**Background**
People with foot drop cannot raise the front of the foot as the leg swings, so the toe catches the floor. Our gait research group needs a powered shoe, a worn ankle exoskeleton, that raises the foot during the swing and lowers it after landing. Push-off stays with the wearer. We will build it ourselves for treadmill and corridor trials, about 30 a year.

**Goals**
- Carry a foot 255 mm long with a mass of 0.86 kg.
- Raise it from 20° of drop to level within 0.3 s.
- Give 4 N m continuously at the device's own ankle joint, over 35° of travel: 15° up and 20° down.
- Let the forefoot bend 25° at push-off.
- Report heel and toe height through the swing, and ground contact at both.
- Run for 2 hours on one charge, with everything worn on the foot.
- Include a foot form that fills the shoe on the bench.

**Constraints**
- The tread surfaces bear 2,200 N, three times the weight of a 75 kg wearer.
- No more than 135 mm wide, to pass the other foot.
- Nothing above 220 mm from the floor, because our muscle sensors sit on the calf.
- Shoe and bench form together: 1.4 kg.
- Supply is 11.1 V from three lithium cells. Our 12.6 V chargers have a 5.5 x 2.1 mm barrel plug.
- One switch on the shoe cuts all power.
- Dry indoor use, with dust and sweat.
- Batteries and electronics must be reachable with hand tools.
- This is a middle-priced research device. Cost matters, but less than quick changes between trials.

---

Positions are in millimetres: x forward from the sole's heel end, z up from the floor.

## What the foot asks of the drive

1. **Lifting moment.** The foot weighs 0.86 kg and about 1.2 kg of shoe hangs with it. With their centre taken 50 mm ahead of the ankle, that is 2.06 x 9.81 x 0.05 = 1.0 N m.

2. **Where to push on the leg.** A calf cuff would give a long lever but breaks the 220 mm limit. A padded band behind the leg at z 165 stays under it. The wearer's ankle is at about z 140, so the band has only 25 mm of lever there.

## Getting 4 N m out of a small motor

3. **A cord, not a motor on the joint.** A 37 mm gearmotor on the outside of a 120 mm wide shell would make 157 mm, over the 135 mm limit, and its 1.5 N m is short of 4. Instead it lies under the heel and winds a cord. The cord runs over the ears of a pivoted heel shell to a stirrup ahead of the foot, and pulls the two together.

4. **Pulley radius 25 mm.** The pull is 1.5 / 0.025 = 60 N, or 100 N at the 2.5 N m peak. The cord passes the shell's pivot at 106 mm when upright, 105 mm at the back stop and 97 mm at the forward stop. The worst moment is 60 x 0.097 = 5.8 N m, so friction may take 30%. A 40 mm radius would leave 3.6 N m before friction.

5. **Shell pivot under the foot, at x 50, z 53.** Pivots at the wearer's ankle would need side plates up past the foot. Down here they sit in the heel tray. The band is 112 mm above this pivot and 25 mm above the ankle, so the foot turns about 4.5 times as far as the shell. Upright, the wearer's ankle gets 60 x 0.106 / 4.5 = 1.4 N m, or about 1.2 with 15% lost in the liners.

6. **Two cord legs.** The 1.2 mm braided polyethylene cord passes through a block at the stirrup's tip and can slide there, so both legs pull alike. Steel liners with a PTFE core carry it from a fork at the pulley to the ears. Cord and anchors are meant to bear 150 N, not yet tested.

## Lifting the foot while the toe still bends

7. **Two stiff trays in a foam sole.** One rigid box would be simpler but could not bend. The heel tray ends at x 158 and the toe tray starts at x 220. Only EVA foam, cloth and wires join them, and three grooves 9 mm deep in the tread place the bend.

8. **Stirrup on the heel tray.** Hung on the toe tray, it would let the cord bend the forefoot instead of lifting the foot. Two 3 mm stainless brackets carry it forward from the heel tray, 94 mm apart inside. The toe tray is 90 mm wide and rises between them with 2 mm each side.

9. **Stirrup held by stops.** The cord acts 90 mm from the stirrup's pivot. At 150 N, each of two dog-point screws at 14 mm radius takes 150 x 90 / 14 / 2 = 480 N. The cord holds the stirrup on its upper stop. A knock can push it down 15°.

## Fitting motor and battery under a heel

10. **In line, 65 + 76 mm, in a tray 154 mm long.** The lid falls 14° towards the toe. The motor therefore tilts 10°. Level at the same height, its front end would reach z 76, where the lid's underside is at 69.

11. **Standing load.** The heel lid is 4 mm aluminium on the tray's rim and two pillars. A rib round the motor stiffens the tray's floor against the foam pushing up. The toe lid is 6 mm nylon because the radio antenna lies under it.

12. **Pulley bearing.** The cord's plane is 27.5 mm from the gearbox's face. A 6800 bearing in the motor mount cuts the overhang to 16 mm. A separate hub extends the shaft through it.

## Sensing, power and wiring

13. **Sensors.** Three infrared rangers, one at the heel and two at the toe, look down through windows and the sole. A gyro gives the pitch. Force films in both lids report contact.

14. **Supply.** The pack holds 11.1 x 1.3 = 14.4 Wh, which allows 7.2 W on average over 2 hours. The motor draws 1.9 x 11.1 = 21 W at rated torque, but not through the whole stride. A rocker in the tray's wall cuts the whole supply, with the charging jack beside it.

15. **Harness.** Power and motor leads run along one side, signals along the other. They cross the bend in two channels under a foam pad. No two board sockets take the same plug.

## Making 30 a year

- **Trays, toe lid, shell, cord guide, cord block:** PA12, powder printed. There are no moulds to pay for, and posts, blind sockets and slots come in one piece. The heel tray's pivot bosses are reamed.
- **Heel lid, band, stirrup:** 5052-H32 sheet, laser cut and bent or rolled, so bend radii stay generous.
- **Brackets:** stainless 304 sheet, bent.
- **Mount, pulley, sleeves, pins:** 6061-T6, milled or turned. The hub is 7075-T6.
- **Sole and flex pad:** EVA, milled.
- **Cover:** knit, steamed over a last.
- **Bench form:** rigid polyurethane foam of 0.2 g/cm³, milled, with a hinged toe. Cherry would resist dents better but weighs three times as much.
- **Bought:** gearmotor with encoder, battery, bearing, rangers, films, switch, jack, eyelets and fasteners.

## Assembly and service

1. Set the inserts, bed and screw the brackets to the heel tray, fit windows and sensors, and glue both trays into the sole.
2. Screw the motor to its mount, lower both into the heel tray and screw the mount to it.
3. Press the bearing onto the hub, slide both into the mount and tighten the set screw.
4. Slide on the shell, push its pins out from inside the tray and clip them.
5. Lay in battery, harness, flex pad and board. Plug in the leads and close the lids.
6. Fit the bench form, cover, stirrup, band, cord guide, pulley and cord.
7. Pay the cord out until the pulley's pin meets the guide's lug. This sets the encoder's count.

For the battery, peel the cover back from its tapes, take off the band and undo four lid screws. The toe lid's four screws free the board.

## Check against the brief

| Target | Verdict |
|---|---|
| Foot of 255 mm, 0.86 kg | To be tested on a wearer: 1.2 N m against 1.0 |
| 20° of drop in 0.3 s | To be tested: the pulley turns 19° at 245°/s, 0.08 s plus run-up, not yet reckoned from the inertia of foot and shoe |
| 4 N m over 35° | To be tested: 5.8 N m at the worst end before liner friction; the motor's heat is still to be worked out. The last 3° back need the heel off the floor, as the shell's edge dips 2.3 mm under the tread and must be cut higher |
| Toe bend 25° | Room for 30°; the foam's stiffness is to be tested |
| Height and contact | Height missed where a lens is under 15 or over 150 mm from the floor; contact to be tested. Time-of-flight rangers must take over, reading from the least to the greatest lens height measured in gait, and be tested through their windows; their seats, the sole's holes and the board inputs change too |
| 2 hours | To be tested: steady rated torque empties the pack in 14.4 / 21 = 0.7 h, so the mean draw over a stride must be calculated, and the pack enlarged if it tops 7.2 W |
| Bench form | Met: 255 mm long, from x 26 to 281; it has no ankle, so it cannot prove the lift |
| 2,200 N | To be tested |
| Width 135 mm | Met: 120 mm |
| Height 220 mm | Met: about 195 mm with the band fully tilted |
| 1.4 kg with form | Not shown until weighed, as the estimate leaves only 5%: the shoe is 1.20 kg and the foam form 656 cm³ x 0.2 g/cm³ = 0.13 kg, together 1.33. A cherry form of 0.39 kg would make it 1.59. The foam dents sooner |
| 11.1 V, charger plug, switch | Met: three 3.7 V cells, a 5.5 x 2.1 mm jack, and the rocker in the pack's lead to the board |
| Dry indoor use | To be tested; the lids have no gaskets, so these or a coated board must be added |
| Access with hand tools | Met: a 2 mm hex key undoes the band and both lids |
| Cost, quick changes | Not costed: parts must be priced. A battery change undoes six screws and must be timed |

Weak spots that stay open:
- The heel stands 78 mm up and the forefoot 42 mm, so the other shoe needs an EVA lift, cut to bring that foot to the same heights. A weak ankle can roll over at that height, so a brace against it that hinges freely up and down and ends below z 220 must be chosen, and tested for hold, for drag on the lift and for room inside the shell.
- A forefoot wider than 94 mm does not fit between the brackets. The group must be asked for its wearers' widths; wider ones need the brackets moved out.
- When trodden on, the toe rangers come closer to the floor than their 15 mm minimum. Until they are replaced, the controller ignores them while the toe film is loaded.
- The set screw on the motor's flat carries all the torque and needs a test at 2.5 N m. If it slips, the hub's bore needs a flat too.
- Only foam guides the toe between the brackets. Bending under load must show whether it rubs, and the 2 mm gaps grow if so.
- There is no brake. The bridge can short the winding, which only slows the foot's fall. If power fails in mid-swing the toe can catch, so nobody walks in the shoe except under an overhead fall harness, with a rail along the corridor. The group has yet to agree to this. The model that follows still lacks the time-of-flight rangers, the brace, the lift, the shell's higher edge and the gaskets or coated board, and all of these hold up its release.

design.py (build123d, millimetres) builds the pieces and their assembly, and ends with product, the parts list, where each made piece names the folder of its shop programs. Its other words: bodies: what moves as one, the first standing still; joins: how the copies of a body hold; joints: a tree, each at 0 in the pose drawn; holds_by: the pair that keeps a setting, or hand, or load; lifted: off the floor for this move; flexible: thin and springy; stops: copies that meet at the end of a range; couples: gears, screws, belts and cables; followers: pushed along until they touch; cables: drawn only; order: each copy with the way it comes from, and how far; show: about six seconds of the product at work; flexes: a piece that bends as the hinge; slings: cloth or cord fast to two bodies; bends: pressed aside as the other moves; in_place: wound, tied or threaded where it sits; carries: the load of its use; yearly: how many are made in a year; spec: the ratings, loads, sizes and flows of such a product; drives: what moves each axis; tools: tool points with their payload; tolerances: datums, sizes and fits that matter, by piece. Part 1 of 3:

FILE: design.py
"""Powered shoe for foot drop: a gearmotor under the heel winds a cord that runs over the ears of a pivoted heel shell to a stirrup on the forefoot, which lifts the toe."""

from functools import cache
from math import asin, cos, degrees, hypot, radians, sin, tan

from build123d import *


# Sole. Outlines are lists of corners: (u, v) or (u, v, radius).
SOLE_LENGTH = 300
SOLE_PLAN = [(0, 31, 30), (38, 48, 83), (121, 44, 400), (229, 55.5, 140), (287, 33, 55), (SOLE_LENGTH, 9, 14)]
RIM_WIDTH = 3.9
HEEL_FLOOR, TOE_FLOOR = 32, 14
WEDGE_X, WEDGE_ANGLE = 24, 6
WEDGE_END = WEDGE_X + (HEEL_FLOOR - TOE_FLOOR) / tan(radians(WEDGE_ANGLE))
FLOOR_LINE = [(-5, HEEL_FLOOR), (WEDGE_X, HEEL_FLOOR, 100), (WEDGE_END, TOE_FLOOR, 100), (277, TOE_FLOOR, 20), (305, 21)]
RIM_LINE = [(-5, 38), (72, 38, 300), (200, 21, 300), (245, 21, 300), (305, 27.5)]
TREAD_LINE = [(-5, 0), (226, 0, 300), (305, 15)]
HEEL_RADIUS, HEEL_CORNER = 18, (-0.1, 24, 30)  # the tread's edge is rounded about the heel; from the corners on, the rounding runs out at 45 degrees
FLOOR_FILLET = 2.5
SIGHT_HOLE, SIGHT_WEB = 8, 1.5  # under the web each pair of holes opens into one slot
FLEX_X, FLEX_Z = 181, 26  # the shoe bends about the middle of the foam that sole and flex pad make together
SIPES, SIPE_PITCH, SIPE_WIDTH, SIPE_DEPTH, SIPE_LENGTH = 3, 12, 5, 9, 80  # flex grooves in the tread

# Trays and lids
GLUE = 0.1
TRAY_INSET = RIM_WIDTH + GLUE
WALL, FLOOR = 3, 2.5
LIP_WIDTH, LIP_HEIGHT, LID_INSET = 1.4, 2.5, 1.7
HEEL_BLOCK_END, HEEL_END, HEEL_TOP = 22, 158, 74
CREASE_X, LID_ANGLE, HEEL_LID, BEND_RADIUS, LID_SLOPE = 47, 14, 4, 6, 111.8
GEARBOX_POCKET = (17, 30, 2.2)
LIP_START = 61
HEEL_SCREW_REAR, HEEL_SCREW_FRONT = (29, 34.3), (149, 34.5)
TOE_START, TOE_TOP, TOE_LID = 220, 36, 6
# Only foam guides the toe as it rises between the stirrup's brackets: there tray and lid are flat and flush, with no lip, and the lid's bevel leads them in
TOE_FLANK, FLANK_WALL, FLANK_BEVEL, TOE_LIP_START = 45, 2.2, (1.5, 4), 242
TOE_SCREWS = [(x, side * y) for x, y in ((229.5, 36), (269.5, 20)) for side in (-1, 1)]
POST = 7.4
WIRE_PORT, HEEL_PORT, TOE_PORT = 10, (32, 28.5), (28, 23.3)  # ways for the harness and its plugs (y, z)
GROMMET_BORE, GROMMET_D, GROMMET_LIP, BUNDLE_D = 6, 13, 1.3, 5

# Fasteners: ISO 10642 heads, heat-set inserts, ISO 2338 pins
M3_CLEAR, M3_HEAD, M3_INSERT, M3_INSERT_LENGTH = 3.4, 6.72, 4, 5
M5_CLEAR, M5_HEAD = 5.3, 11.2
TAPPING_LENGTH, TAPPING_PILOT, TAPPING_DEPTH = 8, 2.3, 7.3
PIN, PIN_HOLE, PIN_PRESS = 4, 4.1, 0.02

# Gearmotor, 37 mm series: six M3 on a 31 circle, 3 deep, 12 boss, 6 mm D-shaft 7 off centre
MOTOR_TILT, MOTOR_FACE = 10, (1, 57.7)
GEARBOX_D, GEARBOX_LENGTH, CAN_D, MOTOR_LENGTH = 37, 27, 36.5, 65
SHAFT_OFFSET, SHAFT_D, SHAFT_FLAT, SHAFT_LENGTH = 7, 6, 2.5, 22
MOTOR_BOSS_D, MOTOR_BOSS_LENGTH, MOTOR_THREAD = 12, 6, 3
MOTOR_HOLES = [(15.5 * cos(radians(a)), 15.5 * sin(radians(a)) - SHAFT_OFFSET) for a in (0, 180, 240, 300, 60, 120)]
NOTCH_WIDTH = 40
MOTOR_WINDOW = (44, 66, 22)  # the motor's end dips into a window of the tray's floor (x from, x to, width)
# Trodden on, the sole presses the tray's floor up: a rib round the motor keeps the floor off it, and braces the two pillars that carry the lid
FLOOR_RIB, FLOOR_RIB_HEIGHT, FLOOR_RIB_SPAN = 3.6, 11, 39
PILLAR, PILLAR_PITCH, PILLAR_GAP = (5.6, 7.4), 44, 0.3

# Motor mount with a 6800 bearing (10 x 19 x 5)
FLANGE, FLANGE_TOP = 3.5, 11.5
NOSE_WIDTH, NOSE_END, NOSE_CORNER = 25, 14, 3
FLANGE_SIDE = [(13, -24.8, 7), (31, -SHAFT_OFFSET, 6), (NOSE_WIDTH / 2, FLANGE_TOP, NOSE_CORNER)]
BEARING_BORE, BEARING_D, BEARING_WIDTH, BEARING_RELIEF, LEAD_IN = 10, 19, 5, 16.6, 0.4
MOUNT_SCREWS, BUTTRESS = [(-24, -SHAFT_OFFSET), (24, -SHAFT_OFFSET)], (9, 9, 14)
GUIDE_SCREWS = [(-9.3, 8.3), (9.3, 8.3)]

# Pulley, measured along the shaft from the gearbox's face
PULLEY_D, PULLEY_FRONT, PULLEY_WIDTH = 65, 22, 11
CORD_D, CORD_RADIUS, LINER_D = 1.2, 25, 3
CORD_PLANE = PULLEY_FRONT + PULLEY_WIDTH / 2
ROOT_D, ROOT_WIDTH, MOUTH_WIDTH = 2 * CORD_RADIUS - CORD_D, 4, 6  # the deep groove keeps a slack cord
RECESS_D, WEB = 42, 3
WEB_FRONT, WEB_BACK = CORD_PLANE - WEB / 2, CORD_PLANE + WEB / 2
SPOKES, SPOKE_WIDTH, WINDOW_RADII, WINDOW_CORNER = 6, 6, (10.5, 20.5), 2.5  # no finger passes between the spokes
CORD_HOLE, CORD_MOUTH, CORD_LEAVES, CORD_WRAP = 1.6, 2.2, (180, 120), 150
CORD_STOP, KNOT = (3, 4), (3.2, 4)  # polyethylene creeps through a crimp, so a figure-of-eight knot is drawn up behind each stop
HOME_PIN, HOME_PIN_RADIUS, HOME_PIN_ANGLE = (3, 6), 15, 180  # paid right out, the pulley meets a lug of the guide, and the encoder's count is set

# A hub lengthens the motor's shaft and runs in the mount's bearing; its oblong tenon drives the pulley
HUB_START, HUB_PRESS, SHOULDER_D, COLLAR_START, COLLAR_D, HUB_FLOOR = 7, 0.01, 12.4, 15, 16, 23
TENON, TENON_PLAY, TENON_END = (11, 7), 0.1, WEB_BACK - 0.2
SET_SCREW_AT, SET_SCREW_D, HUB_SCREW_D, HUB_WASHER = 18.5, 4, 4, (4.3, 12, 1)

# Cord guide
GUIDE_THICK, GUIDE_CROTCH, CHIN_RADIUS = 6, (-2, 21, 8), 13  # the chin is the shell's forward stop
SOCKET_BOSS, SOCKET_START, SOCKET_END, SOCKET_DEPTH = 9, 27, 37, 6
LUG_RADII, LUG_ANGLE = (12, 18), 24

# Stirrup pivots: a flanged sleeve with a seal and a screw
PIVOT_BORE, JOURNAL_D, JOURNAL_LENGTH = 14, 13.85, 7.5
SLEEVE_HEAD_D, SLEEVE_HEAD = 18, 1.5
END_PLAY, BORE_MOUTH = 0.3, 15
SEAL_BORE, SEAL_CORD, SEAL_GROOVE, SEAL_AT = 11.7, 1.5, 2, 5  # an O-ring, stretched 2% and squeezed 23%, keeps grit out and steadies the slack stirrup

# Heel shell
ANKLE_X, ANKLE_Z, ANKLE_RANGE = 50, 53, (-20, 15)
BOSS_D, BOSS_SEAT, BOSS_FACE = 15, 39.3, 50
SHELL_CENTRE, SHELL_RADIUS, SHELL_WALL, SHELL_TOP, SHELL_BLEND = 43, 60, 4, 170, 1.2
SHELL_INNER = SHELL_RADIUS - SHELL_WALL
SHELL_SIDE = [(-17.5, 14.5, 14), (62, 14.5, 23), (62, 62, 4), (22, 125, 46), (83, 158, 7), (83, SHELL_TOP, 7), (19, SHELL_TOP, 28), (-17.5, 47)]
SOCKET_D, SOCKET_BORE, SOCKET_FACE, SOCKET_FLOOR = 21, 10.3, BOSS_FACE + END_PLAY, 57.5
CRADLE_RADIUS, CRADLE_FLARE = CHIN_RADIUS + 1, 20  # the foot of the V is opened for the pulley's bearing
RIB_X, RIB_WIDTH, RIB_FACE = 71.5, 9, 49.5
EYE_Y, EYE_Z, EYE_SOCKET = 53, 158.5, 5
EYELET_BORE, EYELET_SHANK, EYELET_FLANGE = 1.6, (4, 2.5), (5.5, 1.5)  # the cord leaves each ear over polished ceramic

# From inside the tray a pin is pushed through each boss into the shell's blind socket. Its DIN 6799 clip goes in through a slot behind the socket's lip,
# so that head and clip hold the shell's cheek to the tray
ANKLE_BORE, ANKLE_PIN_D, ANKLE_PIN_HEAD = 10, 9.9, (12, 1.5)
CLIP, CLIP_MOUTH, CLIP_GROOVE = (7, 14, 0.9), 6.1, 1
SOCKET_LIP, SOCKET_LEAD_IN, CLIP_SLOT = 2.7, 0.8, (15.5, 1.5)
ANKLE_PIN_LENGTH, CLIP_AT = SOCKET_FLOOR - END_PLAY - BOSS_SEAT, SOCKET_FACE + SOCKET_LIP + END_PLAY - BOSS_SEAT

# Between the ears a padded band takes the shell's push to the back of the leg. It swivels, so that it lies flat at every angle of the foot
BAND_Z, BAND_REACH, BAND_HEIGHT, BAND_THICK, BAND_BEND, BAND_PAD, BAND_SWIVEL = 165, 54.5, 20, 3, 36, 6, 20
BAND_END = [(-18, BAND_HEIGHT / 2), (-5, 5, 5), (9, 5, 5), (9, -BAND_HEIGHT / 2, 1.5)]
PEG_D, PEG_RADIUS, PEG_LENGTH = 4, 7.5, 6.5  # oblong pegs stop the band when a heel or a hand bears on it
BAND_SCREW, BAND_BORE, BAND_WASHER = (4, 4), 4.1, (4.3, 9, 0.7)  # shoulder screw, and a DIN 137 wave washer as it is squeezed, short of flat; a depth stop sets the insert

# Stirrup, measured along its arms from the pivot
STIRRUP_X, STIRRUP_Z, STIRRUP_ANGLE, STIRRUP_DIP = 209, 53, 38, 15
STIRRUP_REACH, STIRRUP_THICK, STIRRUP_BEND = 141, 4, 45
STIRRUP_SIDE = [(-17, 11, 12), (10, 15.5, 30), (30, 6.5, 6), (100, 6.5), (143, 9), (143, -9), (100, -8.5), (30, -8.5, 6), (10, -15.5, 30), (-17, -11, 12)]
BLOCK_WIDTH, BLOCK_DEPTH, BLOCK_HEIGHT = 34, 8.5, 8
BLOCK_EYE, BLOCK_EYE_AT, BLOCK_SCREW_Y, FLARE = 2, (5.3, 11), 5.5, 1
STOP_SCREW, STOP_DOG = (6, 10), (4, 3)  # an ISO 4028 dog-point screw in each eye stops the stirrup both ways, in a notch of its bracket
STOP_RADIUS, STOP_ANGLE, STOP_ROOM = 14, 35, 3

# Two brackets under the cloth carry the stirrup on the heel tray, so that the cord lifts the foot and leaves the toe free to bend.
# Their heads stand 94 apart, for the ball of the foot
BRACKET_FACE, BRACKET_THICK, BRACKET_RADIUS, BRACKET_BENDS = 50, 3, 3, [(160, 4), (197, 10)]  # bends: x, and the angle of the flat behind it
BRACKET_SIDE = [(116, 55.4, 2), (157, 45.2, 10), (204, 60.5, 10), (219, 60.5, 5), (226, 58.5, 1), (226, 45, 1), (206, 44), (157, 32.5, 10), (116, 45.5, 2)]
BRACKET_SCREWS, BRACKET_PLAY, BRACKET_BACKING = [(122, 48.7), (139.5, 43.5)], 0.2, 1.6
STIRRUP_OUTER = BRACKET_FACE + JOURNAL_LENGTH - END_PLAY

# Cloth cover: rows of x, height of the upright skirt, height of the ridge and fullness of the section, on the inside
CLOTH, COVER_INSET, COVER_SECTIONS = 1.5, 1.2, 40
COVER_ROWS = [(0, 69, 70, 0.5), (5, 74, 90, 0.5), (12, 76, 107, 0.45), (23, 75, 129, 0.45), (37, 74, 145, 0.4), (52, 72, 142, 0.25), (73, 67, 138, 0.15), (95, 62, 144, 0.2),
              (119, 56, 151, 0.28), (137, 53, 145, 0.3), (156, 52, 127, 0.35), (176, 53, 109, 0.35), (195, 56, 97, 0.33), (210, 58, 91, 0.3), (224, 57, 86.5, 0.3),
              (240, 50, 81.5, 0.35), (256, 43, 74, 0.42), (272, 39, 64.5, 0.48), (286, 37, 53, 0.5), (300, 35, 39, 0.5)]
COVER_EDGE = [(-5, 78), (4, 78, 10), (22, 65.5, 30), (60, 65.5, 60), (160, 29.5, 150), (305, 29.5)]
COVER_OPENING = [(8, 108.5), (38, 139, 6), (54, 106, 14), (80, 106, 22), (118, 166), (8, 166)]
COVER_PLAY = 0.6  # round the stirrup's sleeves and stop screws, whose holes lie under its eyes
TAPE_WIDTH, TAPE_HEM, HEEL_TAPE, TOE_TAPE = 8, 0.5, (24, 156), 244  # hook-and-loop tape holds the skirt to the trays, and lets it peel off both lids

# Battery, sensors, board
BATTERY, BATTERY_X, BATTERY_LIFT = (76, 50, 18), 76.5, 2.5  # it lies on two rails of the heel tray's sloping floor
PACK_PLUG, PACK_PLUG_AT, PACK_POLES = (13, 24, 7), (10, 4), 4  # JST SM
PACK_FUSE, PACK_FUSE_Y, FILM_PLUG, FILM_PLUG_AT = (4, 9, 3), -18.5, (5, 12, 4), (30, -10)  # both lie on the pack
PAD, PAD_AT = (24, 36, 10), 99  # a foam pad under the lid holds the battery down
SWITCH_AT, SWITCH_BODY, SWITCH_BEZEL, SWITCH_PANEL, LUG_PITCH = (80, 44, 46), (19, 12.7, 11), (21, 15, 2), 2, 7  # KCD1 rocker in the far wall
JACK_AT, JACK_PANEL, JACK_THREAD = (102.5, 42, 41.5), 4, 8
# Trodden on, the two at the toe come under their range, and the toe's force film says that the foot is down.
RANGER_LENGTH, RANGER_WIDTH, RANGER_HEIGHT, LENS_WIDTH, LENS_HEIGHT = 29.5, 13, 13.5, 8.4, 7.2
RANGER_HOLES, LENS_PITCH, RANGER_FLANGE, RANGER_LIFT = 37, 20, 1.5, 1.5
RANGERS = [(48, -26.5, 31.5, 180), (231, 0, TOE_FLOOR, -90), (257, 0, TOE_FLOOR, -90)]  # one looks down from the heel, two from the toe
WINDOW = (34, 13, 1)
FILM_D, FILM_TAIL, FILM_TAIL_WIDTH, FILM = 18.3, 40, 7.6, 0.5  # force-sensing films
HEEL_FILM_AT, TOE_FILM_AT, TAIL_SLOT, SLOT_SEAL = 16, (243, 4), (4.5, 9), 3.5
BOARD_Z, BOARD_THICK, BOARD_START, BOARD_INSET = 30, 1.6, 224, 9.5
BOARD_PLAY, BOARD_PROPS, PROP_D, PROP_ROOT = 0.3, [(244, -16), (244, 16)], 6, 9  # trodden on, the lid's props bear through the board on posts of the tray
PLUGS = {"battery": (241.6, 30), "motor": (252.3, 29.3), "heel ranger": (238.3, -27), "toe rangers": (245.7, -27), "encoder": (254.3, -27),
         "toe film": (261.7, -27)}  # low sockets on top of the board, no two alike

# A block of the sole's EVA fills the gap between the trays, flush with both lids: it carries the ball of the foot and covers the harness
FLEX_PAD_INSET, FLEX_PAD_BLEND, CHANNEL_D = 7.7, 20, 12

# Test foot, a form without an ankle that fills the shoe on the bench: rows of distance along the sole, half width and height
FOOT_HEEL_X = 26
FOOT_ROWS = [(0, 20, 23), (3, 23.5, 27.5), (24, 33, 44), (48, 36.5, 56), (71, 37, 64), (95, 33.5, 66), (113, 30.5, 64.5), (162, 37, 45)]
FOOT_HOLES, FOOT_HOLE_D, FOOT_HOLE_FLOOR = (77, 129), 9, 45
LEG_AT, LEG_FOOT, LEG_TOP, LEG_HOLE, LEG_HOLE_DEPTH = 35, 24, 89, 5, 20
LEG_FACETS, LEG_FLANK = [(24.5, 0), (22.5, 7), (18.5, 15.5), (13.5, 20.5)], 23  # a quarter of the post's section: flats fore and aft, and a rounded flank
LEG_PLAY, LEG_CORNER, LEG_LEAD_IN = 0.25, 5.5, 0.8  # its glued socket
KNUCKLE_X, KNUCKLE_HEIGHT, KNUCKLE_RADIUS, KNUCKLE_BORE = 196, 12, 7, 4.5
FORK_WIDTH, TONGUE_WIDTH, TONGUE_PLAY = 40, 26, 0.5
TOE_ROWS = [(14, 30, 33), (19, 35.5, 38.5), (26, 38, 40), (80, 20, 18), (85, 17, 14)]

# Places that follow from the sizes
TOE_LID_TOP = TOE_TOP + TOE_LID
BEND_X = CREASE_X - (BEND_RADIUS + HEEL_LID) * tan(radians(LID_ANGLE / 2))
MOTOR = Plane((MOTOR_FACE[0], 0, MOTOR_FACE[1]), x_dir=(0, -1, 0), z_dir=(-cos(radians(MOTOR_TILT)), 0, sin(radians(MOTOR_TILT)))).location * Pos(0, SHAFT_OFFSET)
MOTOR_AXIS = MOTOR * Pos(0, -SHAFT_OFFSET)
SLOPE = Pos(CREASE_X, 0, HEEL_TOP + HEEL_LID) * Rot(0, LID_ANGLE, 0)
BAY = Pos(BATTERY_X, 0, HEEL_FLOOR + FLOOR - (BATTERY_X - WEDGE_X) * tan(radians(WEDGE_ANGLE))) * Rot(0, WEDGE_ANGLE, 0) * Pos(0, 0, BATTERY_LIFT)
FOOT = SLOPE * Pos((FOOT_HEEL_X - CREASE_X) / cos(radians(LID_ANGLE)), 0, 0)
KNUCKLE = Pos(KNUCKLE_X, 0, TOE_LID_TOP + KNUCKLE_HEIGHT)
KNUCKLE_IN_FOOT = (FOOT.inverse() * KNUCKLE).position
ANKLE = Pos(ANKLE_X, 0, ANKLE_Z)
SHELL_FORWARD = ANKLE * Rot(0, ANKLE_RANGE[1], 0) * ANKLE.inverse()
STIRRUP = Pos(STIRRUP_X, 0, STIRRUP_Z) * Rot(0, -STIRRUP_ANGLE, 0)
STIRRUP_TIP = Pos(STIRRUP_REACH - STIRRUP_THICK, 0, 0)
STOP = Rot(0, STOP_ANGLE, 0) * Pos(STOP_RADIUS, 0, 0)
BLOCK = STIRRUP * STIRRUP_TIP
BLOCK_SCREWS = [Pos(0, side * BLOCK_SCREW_Y, 0) * Rot(0, -90, 0) for side in (-1, 1)]
EYES = BLOCK * Pos(-BLOCK_EYE_AT[0], 0, 0)
EYELETS = [Pos(RIB_X + RIB_WIDTH / 2, side * EYE_Y, EYE_Z) * Rot(0, 90, 0) for side in (-1, 1)]
BAND = Pos(RIB_X, 0, BAND_Z)
(ROOT_END, ROOT_ANGLE), (HEAD_START, JOGGLE_ANGLE) = BRACKET_BENDS
ROOT_Y = BRACKET_FACE - (HEAD_START - ROOT_END) * tan(radians(JOGGLE_ANGLE))
BRACKET_SEATS = [Pos(ROOT_END, side * ROOT_Y, z) * Rot(0, 0, side * ROOT_ANGLE) * Pos(x - ROOT_END, 0, 0) * Rot(-90 * side, 0, 0) for side in (-1, 1) for x, z in BRACKET_SCREWS]
FLEX_PAD_TOP = [(CREASE_X, HEEL_TOP + HEEL_LID), (CREASE_X + (HEEL_TOP + HEEL_LID - TOE_LID_TOP) / tan(radians(LID_ANGLE)), TOE_LID_TOP, FLEX_PAD_BLEND), (SOLE_LENGTH, TOE_LID_TOP)]
CHANNELS = [(Vector(HEEL_END, side * HEEL_PORT[0], HEEL_PORT[1]), Vector(TOE_START, side * TOE_PORT[0], TOE_PORT[1])) for side in (-1, 1)]
RANGER_SEATS = [Pos(x, y, z) * Rot(0, 0, turn) for x, y, z, turn in RANGERS]
HEEL_SCREWS = [Pos(HEEL_SCREW_REAR[0], side * HEEL_SCREW_REAR[1], HEEL_TOP + HEEL_LID) for side in (-1, 1)]
HEEL_SCREWS += [SLOPE * Pos((HEEL_SCREW_FRONT[0] - CREASE_X) / cos(radians(LID_ANGLE)), side * HEEL_SCREW_FRONT[1], 0) for side in (-1, 1)]
HEEL_FILM = SLOPE * Pos(HEEL_FILM_AT, 0, -FILM)
TOE_FILM = Pos(*TOE_FILM_AT, TOE_LID_TOP - FILM) * Rot(0, 0, -90)
CORD_HOLES = [Rot(0, 0, leaves + CORD_WRAP) * Pos(ROOT_D / 2, 0, CORD_PLANE) * Rot(0, 90, 0) for leaves in CORD_LEAVES]
SWITCH, JACK = (Pos(*point) * Rot(-90, 0, 0) for point in (SWITCH_AT, JACK_AT))
HEEL_PORTS = [Pos(HEEL_END - WALL, side * HEEL_PORT[0], HEEL_PORT[1]) * Rot(0, -90, 0) * Rot(0, 0, 90 * side) for side in (-1, 1)]
TOE_PORTS = [Pos(TOE_START + WALL, side * TOE_PORT[0], TOE_PORT[1]) * Rot(0, 90, 0) * Rot(0, 0, -90 * side) for side in (-1, 1)]
HOME = Rot(0, 0, HOME_PIN_ANGLE) * Pos(HOME_PIN_RADIUS, 0, WEB_BACK)
MOUNT_SEATS = [MOTOR * Pos(x, y) for x, y in MOUNT_SCREWS]
# The cord passes the ankle pivot at CORD_LEVER, so the shell turns CORD_RATIO times as far as the pulley.
EAR, TIP = EYELETS[1].position - ANKLE.position, (EYES * Pos(0, BLOCK_EYE_AT[1], 0)).position - ANKLE.position
PULL, CORD_PROOF = (TIP - EAR).normalized(), 150
CORD_LEVER = EAR.cross(PULL).Y
CORD_RATIO = round(CORD_RADIUS / CORD_LEVER, 3)
PULLEY_RANGE = [round(angle / CORD_RATIO, 1) for angle in ANKLE_RANGE]
UP, DOWN = (Align.CENTER, Align.CENTER, Align.MIN), (Align.CENTER, Align.CENTER, Align.MAX)
ACROSS = 70


def outward(centre, y):
    """Both places at y to either side of a pivot, z pointing outward."""
    return [centre * Pos(0, side * y, 0) * Rot(-90 * side, 0, 0) for side in (-1, 1)]


def polar(radius, angle):
    return radius * cos(radians(angle)), radius * sin(radians(angle))


def profile(corners, plane=Plane.XY):
    """The face inside a list of corners."""
    with BuildSketch(plane) as face:
        with BuildLine():
            FilletPolyline([c[:2] for c in corners], radius=[c[2] if len(c) > 2 else 0 for c in corners], close=True)
        make_face()
    return face.sketch


def above(line):
    """All that lies over a line of the side view."""
    return profile([*line, (line[-1][0], 200), (line[0][0], 200)], Plane.XZ)


def radial(radii, heights, angle):
    """A rectangle in a plane through the z axis, to be revolved from that angle on."""
    (inner, outer), (low, high) = radii, heights
    return Rot(0, 0, angle) * profile([(inner, low), (outer, low), (outer, high), (inner, high)], Plane.XZ)


def lid_line(depth):
    """The heel lid's flat and slope in the side view, so far under its top."""
    x, z = CREASE_X - depth * tan(radians(LID_ANGLE / 2)), HEEL_TOP + HEEL_LID - depth
    return [(-5, z), (x, z, BEND_RADIUS + HEEL_LID - depth), (x + 130, z - 130 * tan(radians(LID_ANGLE)))]


@cache
def plan(inset=0.0, start=-5, end=305, z=0):
    """The sole's outline, so far inside its edge, between two x."""
    outline = profile([*SOLE_PLAN, *((x, -y, r) for x, y, r in reversed(SOLE_PLAN))])
    with BuildSketch(Plane.XY.offset(z)) as face:
        add(outline)
        if inset:
            offset(amount=-inset)
        with Locations(((start + end) / 2, 0)):
            Rectangle(end - start, 2 * ACROSS, mode=Mode.INTERSECT)
    return face.sketch


@cache
def footbed(inset, lift=0.0):
    """The room over the sole's floor, with its rounded edge."""
    with BuildPart() as room:
        extrude(plan(inset), 100)
        extrude(above([(x, z + lift, *r) for x, z, *r in FLOOR_LINE]), ACROSS, both=True, mode=Mode.INTERSECT)
        floors = [f for f in room.faces() if f.normal_at().Z < -0.5]
        rim = [e for f in floors for e in f.edges() if sum(e in g.edges() for g in floors) == 1]
        fillet(rim, FLOOR_FILLET)
    return room.part


def toe_plan(inset, start, z=0):
    """An outline at the toe, so far inside the sole's edge. Its flanks are flat, like the lid's, where they rise between the stirrup's brackets."""
    with BuildSketch(Plane.XY.offset(z)) as face:
        add(plan(inset, start))
        Rectangle(2 * SOLE_LENGTH, 2 * (TOE_FLANK + TRAY_INSET + LID_INSET - inset), mode=Mode.INTERSECT)
    return face.sketch


def sight_depth(x):
    """How deep the slot under the ranger at x reaches into the tread."""
    front = x + (LENS_PITCH + SIGHT_HOLE) / 2
    return max(HEEL_FLOOR - (front - WEDGE_X) * tan(radians(WEDGE_ANGLE)), TOE_FLOOR) - SIGHT_WEB


def sipe():
    """A groove across the tread, with a round floor and round ends."""
    r = SIPE_WIDTH / 2
    with BuildPart() as groove:
        with BuildSketch():
            SlotCenterToCenter(SIPE_LENGTH, SIPE_WIDTH, rotation=90)
        extrude(amount=SIPE_DEPTH - r)
        with BuildSketch(Plane.XY.offset(SIPE_DEPTH - r)):
            SlotCenterToCenter(SIPE_LENGTH, SIPE_WIDTH, rotation=90)
            split(bisect_by=Plane.YZ)
        revolve(axis=Axis((0, 0, SIPE_DEPTH - r), (0, -1, 0)), revolution_arc=180)
    return groove.part


def make_sole():
    x, y, corner = HEEL_CORNER
    far = SOLE_LENGTH + 10
    with BuildPart() as sole:
        # at the end of its backward swing the shell lies on the rounded heel, which is its buffer
        extrude(profile([(x, y, corner), (x + far, y + far), (x + far, -y - far), (x, -y, corner)]), 45)
        fillet(sole.faces().sort_by(Axis.Z)[0].edges().sort_by(Axis.X)[:-1], HEEL_RADIUS)
        extrude(plan(), 45, mode=Mode.INTERSECT)
        extrude(above(TREAD_LINE), ACROSS, both=True, mode=Mode.INTERSECT)
        extrude(above(RIM_LINE), ACROSS, both=True, mode=Mode.SUBTRACT)
        add(footbed(RIM_WIDTH), mode=Mode.SUBTRACT)
        # each ranger sends through one hole and looks through the other
        with Locations(*RANGER_SEATS), GridLocations(LENS_PITCH, 0, 2, 1):
            Hole(SIGHT_HOLE / 2)
        for x, y, _, turn in RANGERS:
            with BuildSketch(), Locations((x, y)):
                SlotCenterToCenter(LENS_PITCH, SIGHT_HOLE, turn)
            extrude(amount=sight_depth(x), mode=Mode.SUBTRACT)
        with Locations((FLEX_X, 0, 0)), GridLocations(SIPE_PITCH, 0, SIPES, 1):
            add(sipe(), mode=Mode.SUBTRACT)
    return sole.part


def ranger_seat(seats):
    """Posts, lens opening and window rebate of each ranger, as features of the tray that is being built."""
    top = RANGER_LIFT + LENS_HEIGHT
    with Locations(*seats):
        with Locations((0, 0, FLOOR / 2)), GridLocations(RANGER_HOLES, 0, 2, 1):
            Cylinder(3.3, top - FLOOR / 2, align=UP)
        with Locations((0, 0, top)), GridLocations(RANGER_HOLES, 0, 2, 1):
            Cylinder(TAPPING_PILOT / 2, TAPPING_DEPTH, align=DOWN, mode=Mode.SUBTRACT)
        Box(RANGER_LENGTH + 0.6, LENS_WIDTH + 0.6, top, align=UP, mode=Mode.SUBTRACT)
        with Locations((0, 0, WINDOW[2] + GLUE)):
            Box(WINDOW[0] + 0.6, WINDOW[1] + 0.6, top, align=DOWN, mode=Mode.SUBTRACT)


def bracket_bed(margin, depth):
    """The room round the brackets' roots, from so far under their outer faces outward."""
    ends = [(x, ROOT_Y + (x - ROOT_END) * tan(radians(ROOT_ANGLE)) - depth / cos(radians(ROOT_ANGLE))) for x in (0, SOLE_LENGTH)]
    with BuildPart() as bed:
        with BuildSketch(Plane.XZ):
            add(profile(BRACKET_SIDE))
            offset(amount=margin)
        extrude(amount=ACROSS, both=True)
        extrude(profile([*ends, *((x, -y) for x, y in reversed(ends))]), 100, both=True, mode=Mode.SUBTRACT)
    return bed.part


def make_heel_tray():
    with BuildPart() as room:
        extrude(plan(TRAY_INSET + WALL, HEEL_BLOCK_END, HEEL_END - WALL), 100)
        extrude(above([(x, z + FLOOR, *r) for x, z, *r in FLOOR_LINE]), ACROSS, both=True, mode=Mode.INTERSECT)
        # a plinth sets the ranger level on the sloping floor
        with Locations(RANGER_SEATS[0] * Pos(0, 0, FLOOR)):
            Box(RANGER_HOLES + 8, WINDOW[1] + 4, 10, align=DOWN, mode=Mode.SUBTRACT)
    with BuildPart() as rebate:
        extrude(plan(TRAY_INSET + LIP_WIDTH, end=HEEL_END - LIP_WIDTH), 100)
        Box(2 * LIP_START, 2 * ACROSS, 100, align=UP)
        extrude(above(lid_line(HEEL_LID)), ACROSS, both=True, mode=Mode.INTERSECT)
    with BuildPart() as backing:
        add(bracket_bed(BRACKET_BACKING, BRACKET_THICK + BRACKET_BACKING))
        add(room.part, mode=Mode.INTERSECT)
    with BuildPart() as rib:
        with BuildSketch():
            Rectangle(BAY.position.X - PILLAR_GAP, FLOOR_RIB_SPAN, align=(Align.MIN, Align.CENTER))
            Rectangle(BAY.position.X - PILLAR_GAP - FLOOR_RIB, FLOOR_RIB_SPAN - 2 * FLOOR_RIB, align=(Align.MIN, Align.CENTER), mode=Mode.SUBTRACT)
        extrude(amount=HEEL_TOP)
        add(room.part, mode=Mode.INTERSECT)
        extrude(above([(x, z + FLOOR + FLOOR_RIB_HEIGHT, *r) for x, z, *r in FLOOR_LINE]), ACROSS, both=True, mode=Mode.SUBTRACT)
    with BuildPart() as tray:
        add(footbed(TRAY_INSET))
        Box(2 * HEEL_END, 2 * ACROSS, 100, align=UP, mode=Mode.INTERSECT)
        add(room.part, mode=Mode.SUBTRACT)
        # rails and fence of the battery, and two pillars that carry the lid
        foot = BATTERY_LIFT + 1
        with Locations(BAY * Pos(BATTERY[0] / 2 - 1.5, 0, -foot)):
            with GridLocations(0, BATTERY[1] / 2, 1, 2):
                Box(BATTERY[0] - 3, 3, foot, align=UP)
            with GridLocations(0, BATTERY[1] + 2.2, 1, 2):
                Box(BATTERY[0] - 3, 1.6, foot + 3, align=UP)
        with Locations(BAY * Pos(BATTERY[0] + 1.5, 0, -foot)):
            Box(2.4, 30, foot + 6, align=UP)
        with Locations(Pos(BAY.position) * Pos(-PILLAR_GAP - PILLAR[0] / 2, 0, -foot)), GridLocations(0, PILLAR_PITCH, 1, 2):
            Box(*PILLAR, 45, align=UP)
        add(rib.part)
        with Locations(*(place * Pos(0, 0, -HEEL_LID) for place in HEEL_SCREWS)):
            Cylinder(POST / 2, 10, align=DOWN)
        with Locations(*(place * Pos(0, side * 3.4, -HEEL_LID) for place, side in zip(HEEL_SCREWS[2:], (-1, 1)))):
            Box(POST - 2, 6, 10, align=DOWN)
        # the brackets lie flush in the walls, which are thicker behind them
        add(backing.part)
        add(bracket_bed(BRACKET_PLAY, BRACKET_THICK), mode=Mode.SUBTRACT)
        with Locations(*(seat * Pos(0, 0, -BRACKET_THICK) for seat in BRACKET_SEATS)):
            Cylinder(POST / 2, M3_INSERT_LENGTH + 2.5, align=DOWN)
            Cylinder(M3_INSERT / 2, M3_INSERT_LENGTH + 1.5, align=DOWN, mode=Mode.SUBTRACT)
        extrude(above(lid_line(HEEL_LID - LIP_HEIGHT)), ACROSS, both=True, mode=Mode.SUBTRACT)
        add(rebate.part, mode=Mode.SUBTRACT)
        with Locations(*(place * Pos(0, 0, -HEEL_LID) for place in HEEL_SCREWS)):
            Cylinder(M3_INSERT / 2, M3_INSERT_LENGTH + 2.5, align=DOWN, mode=Mode.SUBTRACT)
        # buttresses for the motor mount, then the motor's bed, notch and window
        with Locations(*MOUNT_SEATS):
            Box(*BUTTRESS, align=DOWN)
            Cylinder(M3_INSERT / 2, M3_INSERT_LENGTH + 1.5, align=DOWN, mode=Mode.SUBTRACT)
        with Locations(MOTOR_AXIS):
            Cylinder(GEARBOX_D / 2 + 0.3, MOTOR_LENGTH + 0.6, align=DOWN, mode=Mode.SUBTRACT)
            with Locations((0, -BUTTRESS[1] / 2 - 1)):
                Box(NOTCH_WIDTH, 30, GEARBOX_LENGTH, align=(Align.CENTER, Align.MIN, Align.MAX), mode=Mode.SUBTRACT)
        start, end, width = MOTOR_WINDOW
        with BuildSketch(), Locations(((start + end) / 2, 0)):
            RectangleRounded(end - start, width, 2)
        extrude(amount=HEEL_FLOOR + FLOOR, mode=Mode.SUBTRACT)
        with Locations(*outward(ANKLE, BOSS_FACE)):
            Cylinder(BOSS_D / 2, BOSS_FACE - BOSS_SEAT, align=DOWN)
            Cylinder(ANKLE_BORE / 2, BOSS_FACE - BOSS_SEAT, align=DOWN, mode=Mode.SUBTRACT)
        # panels of the switch and the jack
        with Locations(SWITCH):
            Box(SWITCH_BEZEL[0] + 4, SWITCH_BEZEL[1] + 1, 2 * SWITCH_PANEL, align=DOWN)
            Box(SWITCH_BODY[0] + 0.2, SWITCH_BODY[1] + 0.3, 8, align=DOWN, mode=Mode.SUBTRACT)
            with Locations((0, 0, -SWITCH_PANEL)):
                Box(SWITCH_BEZEL[0] + 0.6, SWITCH_BODY[1] + 0.3, 6, align=DOWN, mode=Mode.SUBTRACT)
        with Locations(JACK):
            Cylinder(6, JACK_PANEL, align=DOWN)
            with Locations((0, 0, -JACK_PANEL)):
                Cylinder(7.5, 2, align=UP)
                Cylinder(7.6, 4, align=DOWN, mode=Mode.SUBTRACT)
            Cylinder(JACK_THREAD / 2 + 0.15, JACK_PANEL, align=DOWN, mode=Mode.SUBTRACT)
        with Locations(*HEEL_PORTS):
            Cylinder(WIRE_PORT / 2, WALL, align=DOWN, mode=Mode.SUBTRACT)
        ranger_seat(RANGER_SEATS[:1])
    return tray.part


def film_outline(play=0.0, plane=Plane.XY):
    with BuildSketch(plane) as film:
        Circle(FILM_D / 2 + play)
        RectangleRounded(FILM_TAIL + 1 + play, FILM_TAIL_WIDTH + 2 * play, 1.6, align=(Align.MIN, Align.CENTER))
    return film.sketch


def heel_lid_slope():
    """The outline of the lid's sloping part, as it lies before bending. It narrows to pass between the tray's lips."""
    with BuildSketch() as outline:
        add(plan(TRAY_INSET, BEND_X, LIP_START - 2))
        add(plan(TRAY_INSET + LID_INSET + 0.1, BEND_X, BEND_X + LID_SLOPE))
        fillet(outline.vertices().group_by(Axis.X)[-1], 2)
    return outline.sketch


def make_heel_lid():
    with BuildPart() as lid:
        extrude(plan(TRAY_INSET, end=BEND_X, z=HEEL_TOP), HEEL_LID)
        revolve(lid.faces().sort_by(Axis.X)[-1], Axis((BEND_X, 0, HEEL_TOP - BEND_RADIUS), (0, 1, 0)), LID_ANGLE)
        extrude(SLOPE * Pos(CREASE_X - 2 * BEND_X, 0, -HEEL_LID) * heel_lid_slope(), HEEL_LID, dir=SLOPE.z_axis.direction)
        with Locations(*HEEL_SCREWS):
            CounterSinkHole(M3_CLEAR / 2, M3_HEAD / 2, HEEL_LID + 1, 90)
        # room for the gearbox, and recess of the force film
        with BuildSketch(Plane.XY.offset(HEEL_TOP)):
            RectangleRounded(2 * GEARBOX_POCKET[0], GEARBOX_POCKET[1], 3.5)
        extrude(amount=GEARBOX_POCKET[2], mode=Mode.SUBTRACT)
        extrude(film_outline(0.3, Plane(HEEL_FILM)), 2, mode=Mode.SUBTRACT)
        with BuildSketch(Plane(HEEL_FILM * Pos(FILM_TAIL - 0.5, 0, 0))):
            RectangleRounded(*TAIL_SLOT, 1.6)
        extrude(amount=HEEL_LID, both=True, mode=Mode.SUBTRACT)
    return lid.part


def make_toe_tray():
    with BuildPart() as room:
        extrude(toe_plan(TRAY_INSET + WALL, TOE_START + WALL), 100)
        Box(2 * SOLE_LENGTH, 2 * (TOE_FLANK - FLANK_WALL), 100, align=UP, mode=Mode.INTERSECT)
        # a block in each rear corner and a lug at the tip place the board
        with Locations(*((TOE_START, y * 2) for _, y in TOE_SCREWS[:2])):
            Box(2 * (TOE_SCREWS[0][0] - TOE_START + 2), 2 * TOE_SCREWS[1][1], 200, mode=Mode.SUBTRACT)
        with Locations((SOLE_LENGTH, 0)):
            Box(2 * (BOARD_INSET + 2), 4, 200, mode=Mode.SUBTRACT)
        extrude(above([(x, z + FLOOR, *r) for x, z, *r in FLOOR_LINE]), ACROSS, both=True, mode=Mode.INTERSECT)
    with BuildPart() as tray:
        add(footbed(TRAY_INSET))
        with Locations((TOE_START, 0, 0)):
            Box(100, 2 * TOE_FLANK, TOE_TOP + LIP_HEIGHT, align=(Align.MIN, Align.CENTER, Align.MIN), mode=Mode.INTERSECT)
        add(room.part, mode=Mode.SUBTRACT)
        extrude(toe_plan(TRAY_INSET + LIP_WIDTH, TOE_START + LIP_WIDTH, TOE_TOP), 5, mode=Mode.SUBTRACT)
        extrude(plan(0, TOE_START + LIP_WIDTH, TOE_LIP_START, TOE_TOP), 5, mode=Mode.SUBTRACT)
        extrude(toe_plan(BOARD_INSET - BOARD_PLAY, BOARD_START - BOARD_PLAY, BOARD_Z), 10, mode=Mode.SUBTRACT)
        # the lid's four screws clamp the board on its posts
        height = BOARD_Z - TOE_FLOOR - FLOOR / 2
        with Locations(*((x, y, BOARD_Z) for x, y in TOE_SCREWS)):
            Cylinder(POST / 2, height, align=DOWN)
            Cylinder(M3_INSERT / 2, M3_INSERT_LENGTH + 1.5, align=DOWN, mode=Mode.SUBTRACT)
        with Locations(*((x, y, BOARD_Z) for x, y in BOARD_PROPS)):
            Cylinder(PROP_D / 2, height, align=DOWN)
        with Locations(*TOE_PORTS):
            Cylinder(WIRE_PORT / 2, WALL, align=DOWN, mode=Mode.SUBTRACT)
        ranger_seat(RANGER_SEATS[1:])
    return tray.part


def make_toe_lid():
    width, height = FLANK_BEVEL
    bevel = [(TOE_FLANK + width, TOE_LID_TOP - 2 * height), (TOE_FLANK - width, TOE_LID_TOP)]
    with BuildPart() as lid:
        extrude(toe_plan(TRAY_INSET + LID_INSET, TOE_START + LID_INSET, TOE_TOP), TOE_LID)
        chamfer(lid.faces().sort_by(Axis.Z)[-1].edges(), 0.4)
        extrude(profile([*bevel, *((-y, z) for y, z in reversed(bevel))], Plane.YZ), SOLE_LENGTH, both=True, mode=Mode.INTERSECT)
        gap = TOE_TOP - BOARD_Z - BOARD_THICK
        with Locations(*((x, y, TOE_TOP) for x, y in TOE_SCREWS)):
            Cylinder(POST / 2, gap, align=DOWN)
        with Locations(*((x, y, TOE_TOP) for x, y in BOARD_PROPS)):
            Cone(PROP_D / 2, PROP_ROOT / 2, gap - BOARD_PLAY, align=DOWN)
        with Locations(*((x, y, TOE_LID_TOP) for x, y in TOE_SCREWS)):
            CounterSinkHole(M3_CLEAR / 2, M3_HEAD / 2, TOE_LID + gap, 90)
        extrude(film_outline(0.3, Plane(TOE_FILM)), 2, mode=Mode.SUBTRACT)
        with BuildSketch(Plane(TOE_FILM * Pos(FILM_TAIL - 0.5, 0, 0))):
            RectangleRounded(*TAIL_SLOT, 1.6)
        extrude(amount=TOE_LID, both=True, mode=Mode.SUBTRACT)
    return lid.part


def cradle():
    """The round-bottomed foot of the V in the shell's back. At the end of the forward swing the guide's chin lies in it."""
    apex = CRADLE_RADIUS - CHIN_RADIUS - CRADLE_RADIUS / sin(radians(CRADLE_FLARE))
    half = 100 * tan(radians(CRADLE_FLARE))
    return profile([(0, apex, CRADLE_RADIUS), (half, apex + 100), (-half, apex + 100)], Plane(SHELL_FORWARD.inverse() * MOTOR))


def make_heel_shell():
    with BuildPart() as shell:
        with BuildSketch(), Locations((SHELL_CENTRE + 50, 0)):
            SlotCenterToCenter(100, 2 * SHELL_RADIUS)
            SlotCenterToCenter(100, 2 * SHELL_INNER, mode=Mode.SUBTRACT)
        extrude(amount=SHELL_TOP + 5)
        extrude(profile(SHELL_SIDE, Plane.XZ), ACROSS, both=True, mode=Mode.INTERSECT)
        outside = [f for f in shell.faces() if abs(hypot(min(f.center().X - SHELL_CENTRE, 0), f.center().Y) - SHELL_RADIUS) < 0.01]
        fillet([e for f in outside for e in f.edges() if sum(e in g.edges() for g in outside) == 1], SHELL_BLEND)
        # a rib inside each ear guides the cord and carries the band
        depth = SHELL_INNER + 2 - RIB_FACE
        with BuildSketch(Plane.XY.offset(SHELL_TOP - 30)):
            with Locations((RIB_X, 0)), GridLocations(0, 2 * RIB_FACE + depth, 1, 2):
                RectangleRounded(RIB_WIDTH, depth, 1.5)
        extrude(amount=35)
        # blind sockets of the pivot, each with an upright slot for its clip
        with Locations(*outward(ANKLE, SOCKET_FACE)):
            Cylinder(SOCKET_D / 2, SHELL_INNER + 1 - SOCKET_FACE, align=UP)
            with Locations((0, 0, SOCKET_LIP)):
                Box(CLIP_SLOT[0], 2 * SOCKET_D, CLIP_SLOT[1], align=UP, mode=Mode.SUBTRACT)
        chamfer([f.edge() for f in shell.faces().filter_by(Plane.XZ) if abs(abs(f.center().Y) - SOCKET_FACE) < 0.01], SOCKET_LEAD_IN)
        with Locations(*(place * Rot(180, 0, 0) for place in outward(ANKLE, SOCKET_FACE))):
            CounterSinkHole(SOCKET_BORE / 2, SOCKET_BORE / 2 + LEAD_IN, SOCKET_FLOOR - SOCKET_FACE, 90)
        extrude(profile(SHELL_SIDE, Plane.XZ), ACROSS, both=True, mode=Mode.INTERSECT)
        extrude(cradle(), 40, mode=Mode.SUBTRACT)
        # seats of the eyelet, the liner and the band's insert, and the peg that stops the band
        with Locations(*EYELETS):
            CounterBoreHole(CORD_HOLE / 2 + 0.2, EYELET_SHANK[0] / 2 + 0.05, EYELET_SHANK[1], RIB_WIDTH)
            with Locations((0, 0, EYE_SOCKET - RIB_WIDTH)):
                Cylinder(LINER_D / 2 + 0.1, EYE_SOCKET, align=DOWN, mode=Mode.SUBTRACT)
        with Locations(*outward(BAND, RIB_FACE)):
            Cylinder(M3_INSERT / 2, M3_INSERT_LENGTH + 2, align=UP, mode=Mode.SUBTRACT)
        with BuildSketch(*(Plane(place) for place in outward(BAND * Pos(0, 0, (PEG_D - PEG_LENGTH) / 2 - PEG_RADIUS), RIB_FACE))):
            SlotOverall(PEG_LENGTH, PEG_D, rotation=90)
        extrude(amount=-BAND_THICK)
    return shell.part


def make_pivot_pin():
    (head, thick), r = ANKLE_PIN_HEAD, ANKLE_PIN_D / 2
    with BuildPart() as pin:
        Cylinder(r, ANKLE_PIN_LENGTH, align=UP)
        Cylinder(head / 2, thick, align=DOWN)
        rims = pin.edges().filter_by(GeomType.CIRCLE).group_by(Axis.Z)
        chamfer(rims[0] + rims[-1], LEAD_IN)
        revolve(radial((CLIP[0] / 2, r), (CLIP_AT, CLIP_AT + CLIP_GROOVE), 0), Axis.Z, mode=Mode.SUBTRACT)
    return pin.part


def stop_notch(centre, radius, pin, room, angles):
    """A notch in the side view, open outward, whose flanks stop a pin that swings about a centre between two angles below level."""
    low, high = angles
    flanks = [centre * Rot(0, angle, 0) * Pos(radius + reach, 0, side * pin / 2) for angle, side, reaches in ((low, 1, (-room, 10)), (high, -1, (10, -room))) for reach in reaches]
    return profile([(place.position.X, place.position.Z, 1.5) for place in flanks])

def band_side():
    """An arm of the band from the side, about its pivot."""
    with BuildSketch() as side:
        add(profile([(-BAND_REACH, BAND_HEIGHT / 2), *BAND_END, (-BAND_REACH, -BAND_HEIGHT / 2)]))
        add(stop_notch(Location(), PEG_RADIUS, PEG_D, 2, (90 - BAND_SWIVEL, 90 + BAND_SWIVEL)), mode=Mode.SUBTRACT)
    return side.sketch


def band_bow(inset, end=20):
    """The room inside the band's outer face, or so far inside it."""
    half, back, radius = RIB_FACE - inset, inset - BAND_REACH, BAND_BEND - inset
    return profile([(end, -half), (end, half), (back, half, radius), (back, -half, radius)])


def make_heel_band():
    with BuildPart() as band:
        extrude(band_bow(0), BAND_HEIGHT, both=True)
        extrude(band_bow(BAND_THICK), BAND_HEIGHT, both=True, mode=Mode.SUBTRACT)
        extrude(Plane.XZ * band_side(), ACROSS, both=True, mode=Mode.INTERSECT)
        with Locations(*outward(Location(), RIB_FACE)):
            Hole(BAND_BORE / 2, BAND_THICK + 1)
    return band.part


def make_band_pad():
    with BuildPart() as pad:
        extrude(band_bow(BAND_THICK + GLUE), BAND_HEIGHT / 2, both=True)
        extrude(band_bow(BAND_THICK + GLUE + BAND_PAD), BAND_HEIGHT, both=True, mode=Mode.SUBTRACT)
        split(bisect_by=Plane.YZ.offset(BAND_BEND - BAND_REACH), keep=Keep.BOTTOM)
    return pad.part


def bracket_side(corners=BRACKET_SIDE):
    """The bracket from the side, with the notch whose flanks stop the stirrup."""
    with BuildSketch() as side:
        add(profile(corners))
        add(stop_notch(STIRRUP, STOP_RADIUS, STOP_DOG[0], STOP_ROOM, (STOP_ANGLE, STOP_ANGLE + STIRRUP_DIP)), mode=Mode.SUBTRACT)
    return side.sketch


def make_far_bracket():
    start, half = BRACKET_SIDE[0][0] - 1, BRACKET_THICK / 2
    face = [(start, ROOT_Y + (start - ROOT_END) * tan(radians(ROOT_ANGLE))), (ROOT_END, ROOT_Y), (HEAD_START, BRACKET_FACE), (SOLE_LENGTH, BRACKET_FACE)]
    turns = [(ROOT_ANGLE, ROOT_ANGLE), (ROOT_ANGLE, JOGGLE_ANGLE), (JOGGLE_ANGLE, 0), (0, 0)]
    middle = [Vector(corner) + Vector(polar(half / cos(radians((a - b) / 2)), (a + b) / 2 - 90)) for corner, (a, b) in zip(face, turns)]
    with BuildPart() as bracket:
        with BuildSketch():
            with BuildLine():
                FilletPolyline(middle, radius=BRACKET_RADIUS + half)
            trace(line_width=BRACKET_THICK)
        extrude(amount=100)
        extrude(Plane.XZ * bracket_side(), ACROSS, both=True, mode=Mode.INTERSECT)
        with Locations(*BRACKET_SEATS[2:]):
            CounterSinkHole(M3_CLEAR / 2, M3_HEAD / 2, BRACKET_THICK + 1, 90)
        with Locations(outward(STIRRUP, BRACKET_FACE)[1]):
            Hole(2.5, BRACKET_THICK + 1)
    return bracket.part


def make_near_bracket():
    with BuildPart() as bracket:
        mirror(make_far_bracket(), Plane.XZ)
    return bracket.part


def bow(inset):
    """The room inside the stirrup's outer face, or so far inside it."""
    half, tip, radius = STIRRUP_OUTER - inset, STIRRUP_REACH - inset, STIRRUP_BEND - inset
    return profile([(-30, -half), (tip, -half, radius), (tip, half, radius), (-30, half)])


def make_stirrup():
    with BuildPart() as stirrup:
        extrude(bow(0), 20, both=True)
        extrude(bow(STIRRUP_THICK), 20, both=True, mode=Mode.SUBTRACT)
        extrude(profile(STIRRUP_SIDE, Plane.XZ), ACROSS, both=True, mode=Mode.INTERSECT)
        with Locations(*outward(Location(), STIRRUP_OUTER)):
            CounterSinkHole(PIVOT_BORE / 2, BORE_MOUTH / 2, STIRRUP_THICK + 1, 90)
        with Locations(*(STIRRUP_TIP * place for place in BLOCK_SCREWS)):
            Hole(1.5, STIRRUP_THICK + 1)
        with Locations(*outward(STOP, STIRRUP_OUTER)):
            Hole(STOP_SCREW[0] / 2, STIRRUP_THICK + 1)
    return stirrup.part


def make_cord_block():
    """The cord goes down through one eye and up through the other, so that both legs pull alike."""
    half = BLOCK_WIDTH / 2
    with BuildPart() as block:
        extrude(profile([(0, -half - 2), (0, half + 2), (-BLOCK_DEPTH, half - 1, 4), (-BLOCK_DEPTH, 1 - half, 4)]), BLOCK_HEIGHT / 2, both=True)
        extrude(STIRRUP_TIP.inverse() * bow(STIRRUP_THICK), BLOCK_HEIGHT, both=True, mode=Mode.INTERSECT)
        with Locations(*(Rot(turn, 0, 0) * Pos(0, 0, BLOCK_HEIGHT / 2) for turn in (0, 180))):
            with Locations((-BLOCK_EYE_AT[0], 0)), GridLocations(0, 2 * BLOCK_EYE_AT[1], 1, 2):
                CounterSinkHole(BLOCK_EYE / 2, BLOCK_EYE / 2 + FLARE, BLOCK_HEIGHT, 90)
        with Locations(*BLOCK_SCREWS):
            Hole(M3_CLEAR / 2)
    return block.part


def blend(rows, x):
    """The row at x, on a smooth curve through all rows."""
    k = min(max(sum(row[0] <= x for row in rows) - 1, 0), len(rows) - 2)
    before, a, b, after = rows[max(k - 1, 0)], rows[k], rows[k + 1], rows[min(k + 2, len(rows) - 1)]
    step = b[0] - a[0]
    t = (x - a[0]) / step
    return [(1 + 2 * t) * (1 - t) ** 2 * p + t * t * (3 - 2 * t) * q + step * t * (1 - t) * ((1 - t) * (q - o) / (b[0] - before[0]) - t * (r - p) / (after[0] - a[0]))
            for o, p, q, r in zip(before[1:], a[1:], b[1:], after[1:])]


@cache
def last(skin=0.0):
    """The form over which the cover is made, with a skin of that thickness. Its skirt follows the sole's edge."""
    side = Wire([e for e in plan(COVER_INSET - skin).edges() if e.center().Y > 1])
    sections = []
    for point in sorted((side @ (i / (COVER_SECTIONS - 1)) for i in range(COVER_SECTIONS)), key=lambda p: p.X):
        x, half = point.X, point.Y
        skirt, ridge, full = blend(COVER_ROWS, x)
        ridge += skin * hypot(1, blend(COVER_ROWS, x + 0.5)[1] - blend(COVER_ROWS, x - 0.5)[1])
        with BuildSketch(Plane.YZ.offset(x)) as section:
            with BuildLine():
                Polyline((-half, skirt), (-half, 10), (half, 10), (half, skirt))
                Bezier((half, skirt), (half, skirt + full * (ridge - skirt)), (0.6 * half, ridge), (0, ridge))
                Bezier((0, ridge), (-0.6 * half, ridge), (-half, skirt + full * (ridge - skirt)), (-half, skirt))
            make_face()
        sections.append(section.sketch)
    with BuildPart() as form:
        loft(sections)
    return form.part


def cover_slot():
    """The way of a stop screw through the cloth, in the side view."""
    upper, lower = ((STIRRUP * Rot(0, dip, 0) * STOP).position for dip in (0, STIRRUP_DIP))
    middle = (upper + lower) / 2
    with BuildSketch() as slot:
        SlotCenterPoint((middle.X, middle.Z), (upper.X, upper.Z), STOP_SCREW[0] + COVER_PLAY)
    return slot.sketch


def skirt_line(lift):
    """All that lies so far over the cover's lower edge."""
    return above([(x, z + lift, *r) for x, z, *r in COVER_EDGE])


def make_cloth_cover():
    with BuildPart() as hollow:
        add(last())
        extrude(skirt_line(-2), ACROSS, both=True, mode=Mode.INTERSECT)
    with BuildPart() as cover:
        add(last(CLOTH))
        extrude(skirt_line(0), ACROSS, both=True, mode=Mode.INTERSECT)
        add(hollow.part, mode=Mode.SUBTRACT)
        extrude(profile(COVER_OPENING, Plane.XZ), ACROSS, both=True, mode=Mode.SUBTRACT)
        with Locations(STIRRUP * Rot(90, 0, 0)):
            Hole((PIVOT_BORE + COVER_PLAY) / 2)
        extrude(Plane.XZ * cover_slot(), ACROSS, both=True, mode=Mode.SUBTRACT)
    return cover.part


def make_motor_mount():
    with BuildPart() as mount:
        extrude(profile([*FLANGE_SIDE, *((-x, y, r) for x, y, r in reversed(FLANGE_SIDE))]), FLANGE)
        n = NOSE_WIDTH / 2
        extrude(profile([(n, -n, n - 0.5), (n, FLANGE_TOP, NOSE_CORNER), (-n, FLANGE_TOP, NOSE_CORNER), (-n, -n, n - 0.5)]), NOSE_END)
        with Locations((0, 0, NOSE_END)):
            CounterBoreHole(MOTOR_BOSS_D / 2, BEARING_D / 2, BEARING_WIDTH)
            Hole(BEARING_RELIEF / 2, BEARING_WIDTH + 1)
            CounterSinkHole(MOTOR_BOSS_D / 2, BEARING_D / 2 + LEAD_IN, 1, 90)
            with Locations(*GUIDE_SCREWS):
                Hole(1.5, 8)
        with Locations(*((x, y, FLANGE) for x, y in MOTOR_HOLES[:4] + MOUNT_SCREWS)):
            CounterSinkHole(M3_CLEAR / 2, M3_HEAD / 2, FLANGE + 1, 90)
    return mount.part


def spoke_window():
    """The opening between two spokes, about the x axis."""
    with BuildSketch() as window:
        Circle(WINDOW_RADII[1])
        Circle(WINDOW_RADII[0], mode=Mode.SUBTRACT)
        with Locations((SPOKE_WIDTH / 2 / sin(radians(180 / SPOKES)), 0)):
            Polygon((0, 0), polar(40, -180 / SPOKES), polar(40, 180 / SPOKES), align=None, mode=Mode.INTERSECT)
        fillet(window.vertices(), WINDOW_CORNER)
    return window.sketch


def tenon(play=0.0, plane=Plane.XY):
    with BuildSketch(plane) as oblong:
        SlotOverall(TENON[0] - play, TENON[1] - play)
    return oblong.sketch


def make_pulley_hub():
    bore, seat = SHAFT_D / 2, (BEARING_BORE + HUB_PRESS) / 2
    with BuildPart() as hub:
        revolve(profile([(bore, HUB_START), (seat - LEAD_IN, HUB_START), (seat, HUB_START + LEAD_IN), (seat, NOSE_END), (SHOULDER_D / 2, NOSE_END), (SHOULDER_D / 2, COLLAR_START),
                         (COLLAR_D / 2, COLLAR_START), (COLLAR_D / 2, WEB_FRONT), (0, WEB_FRONT), (0, HUB_FLOOR + bore * tan(radians(20))), (bore, HUB_FLOOR)], Plane.XZ), Axis.Z)
        extrude(tenon(TENON_PLAY, Plane.XY.offset(WEB_FRONT)), TENON_END - WEB_FRONT)
        Hole(HUB_SCREW_D / 2)
        with Locations(Pos(0, 0, SET_SCREW_AT) * Rot(-90, 0, 0)):
            Cylinder(SET_SCREW_D / 2, COLLAR_D, align=UP, mode=Mode.SUBTRACT)
    return hub.part


def make_pulley():
    r, back = PULLEY_D / 2, PULLEY_FRONT + PULLEY_WIDTH
    with BuildPart() as pulley:
        revolve(profile([(0, WEB_FRONT), (RECESS_D / 2, WEB_FRONT), (RECESS_D / 2, PULLEY_FRONT), (r, PULLEY_FRONT),
                         (r, CORD_PLANE - MOUTH_WIDTH / 2), (ROOT_D / 2, CORD_PLANE - ROOT_WIDTH / 2), (ROOT_D / 2, CORD_PLANE + ROOT_WIDTH / 2), (r, CORD_PLANE + MOUTH_WIDTH / 2),
                         (r, back), (RECESS_D / 2, back), (RECESS_D / 2, WEB_BACK), (0, WEB_BACK)], Plane.XZ), Axis.Z)
        with BuildSketch(Plane.XY.offset(WEB_FRONT)):
            with PolarLocations(0, SPOKES, 180 / SPOKES):
                add(spoke_window())
            add(tenon())
        extrude(amount=WEB, mode=Mode.SUBTRACT)
        with Locations(HOME):
            Hole((HOME_PIN[0] - PIN_PRESS) / 2)
        # each leg of the cord passes through the rim and ends in a crimped stop and a knot between two spokes
        with Locations(*CORD_HOLES):
            CounterSinkHole(CORD_HOLE / 2, CORD_MOUTH / 2, 6, 90)
    return pulley.part


def cord_way(leaves):
    """Where a leg of the cord leaves the pulley, z along the cord."""
    return Rot(0, 0, leaves) * Pos(CORD_RADIUS, 0, CORD_PLANE) * Rot(90, 0, 0)
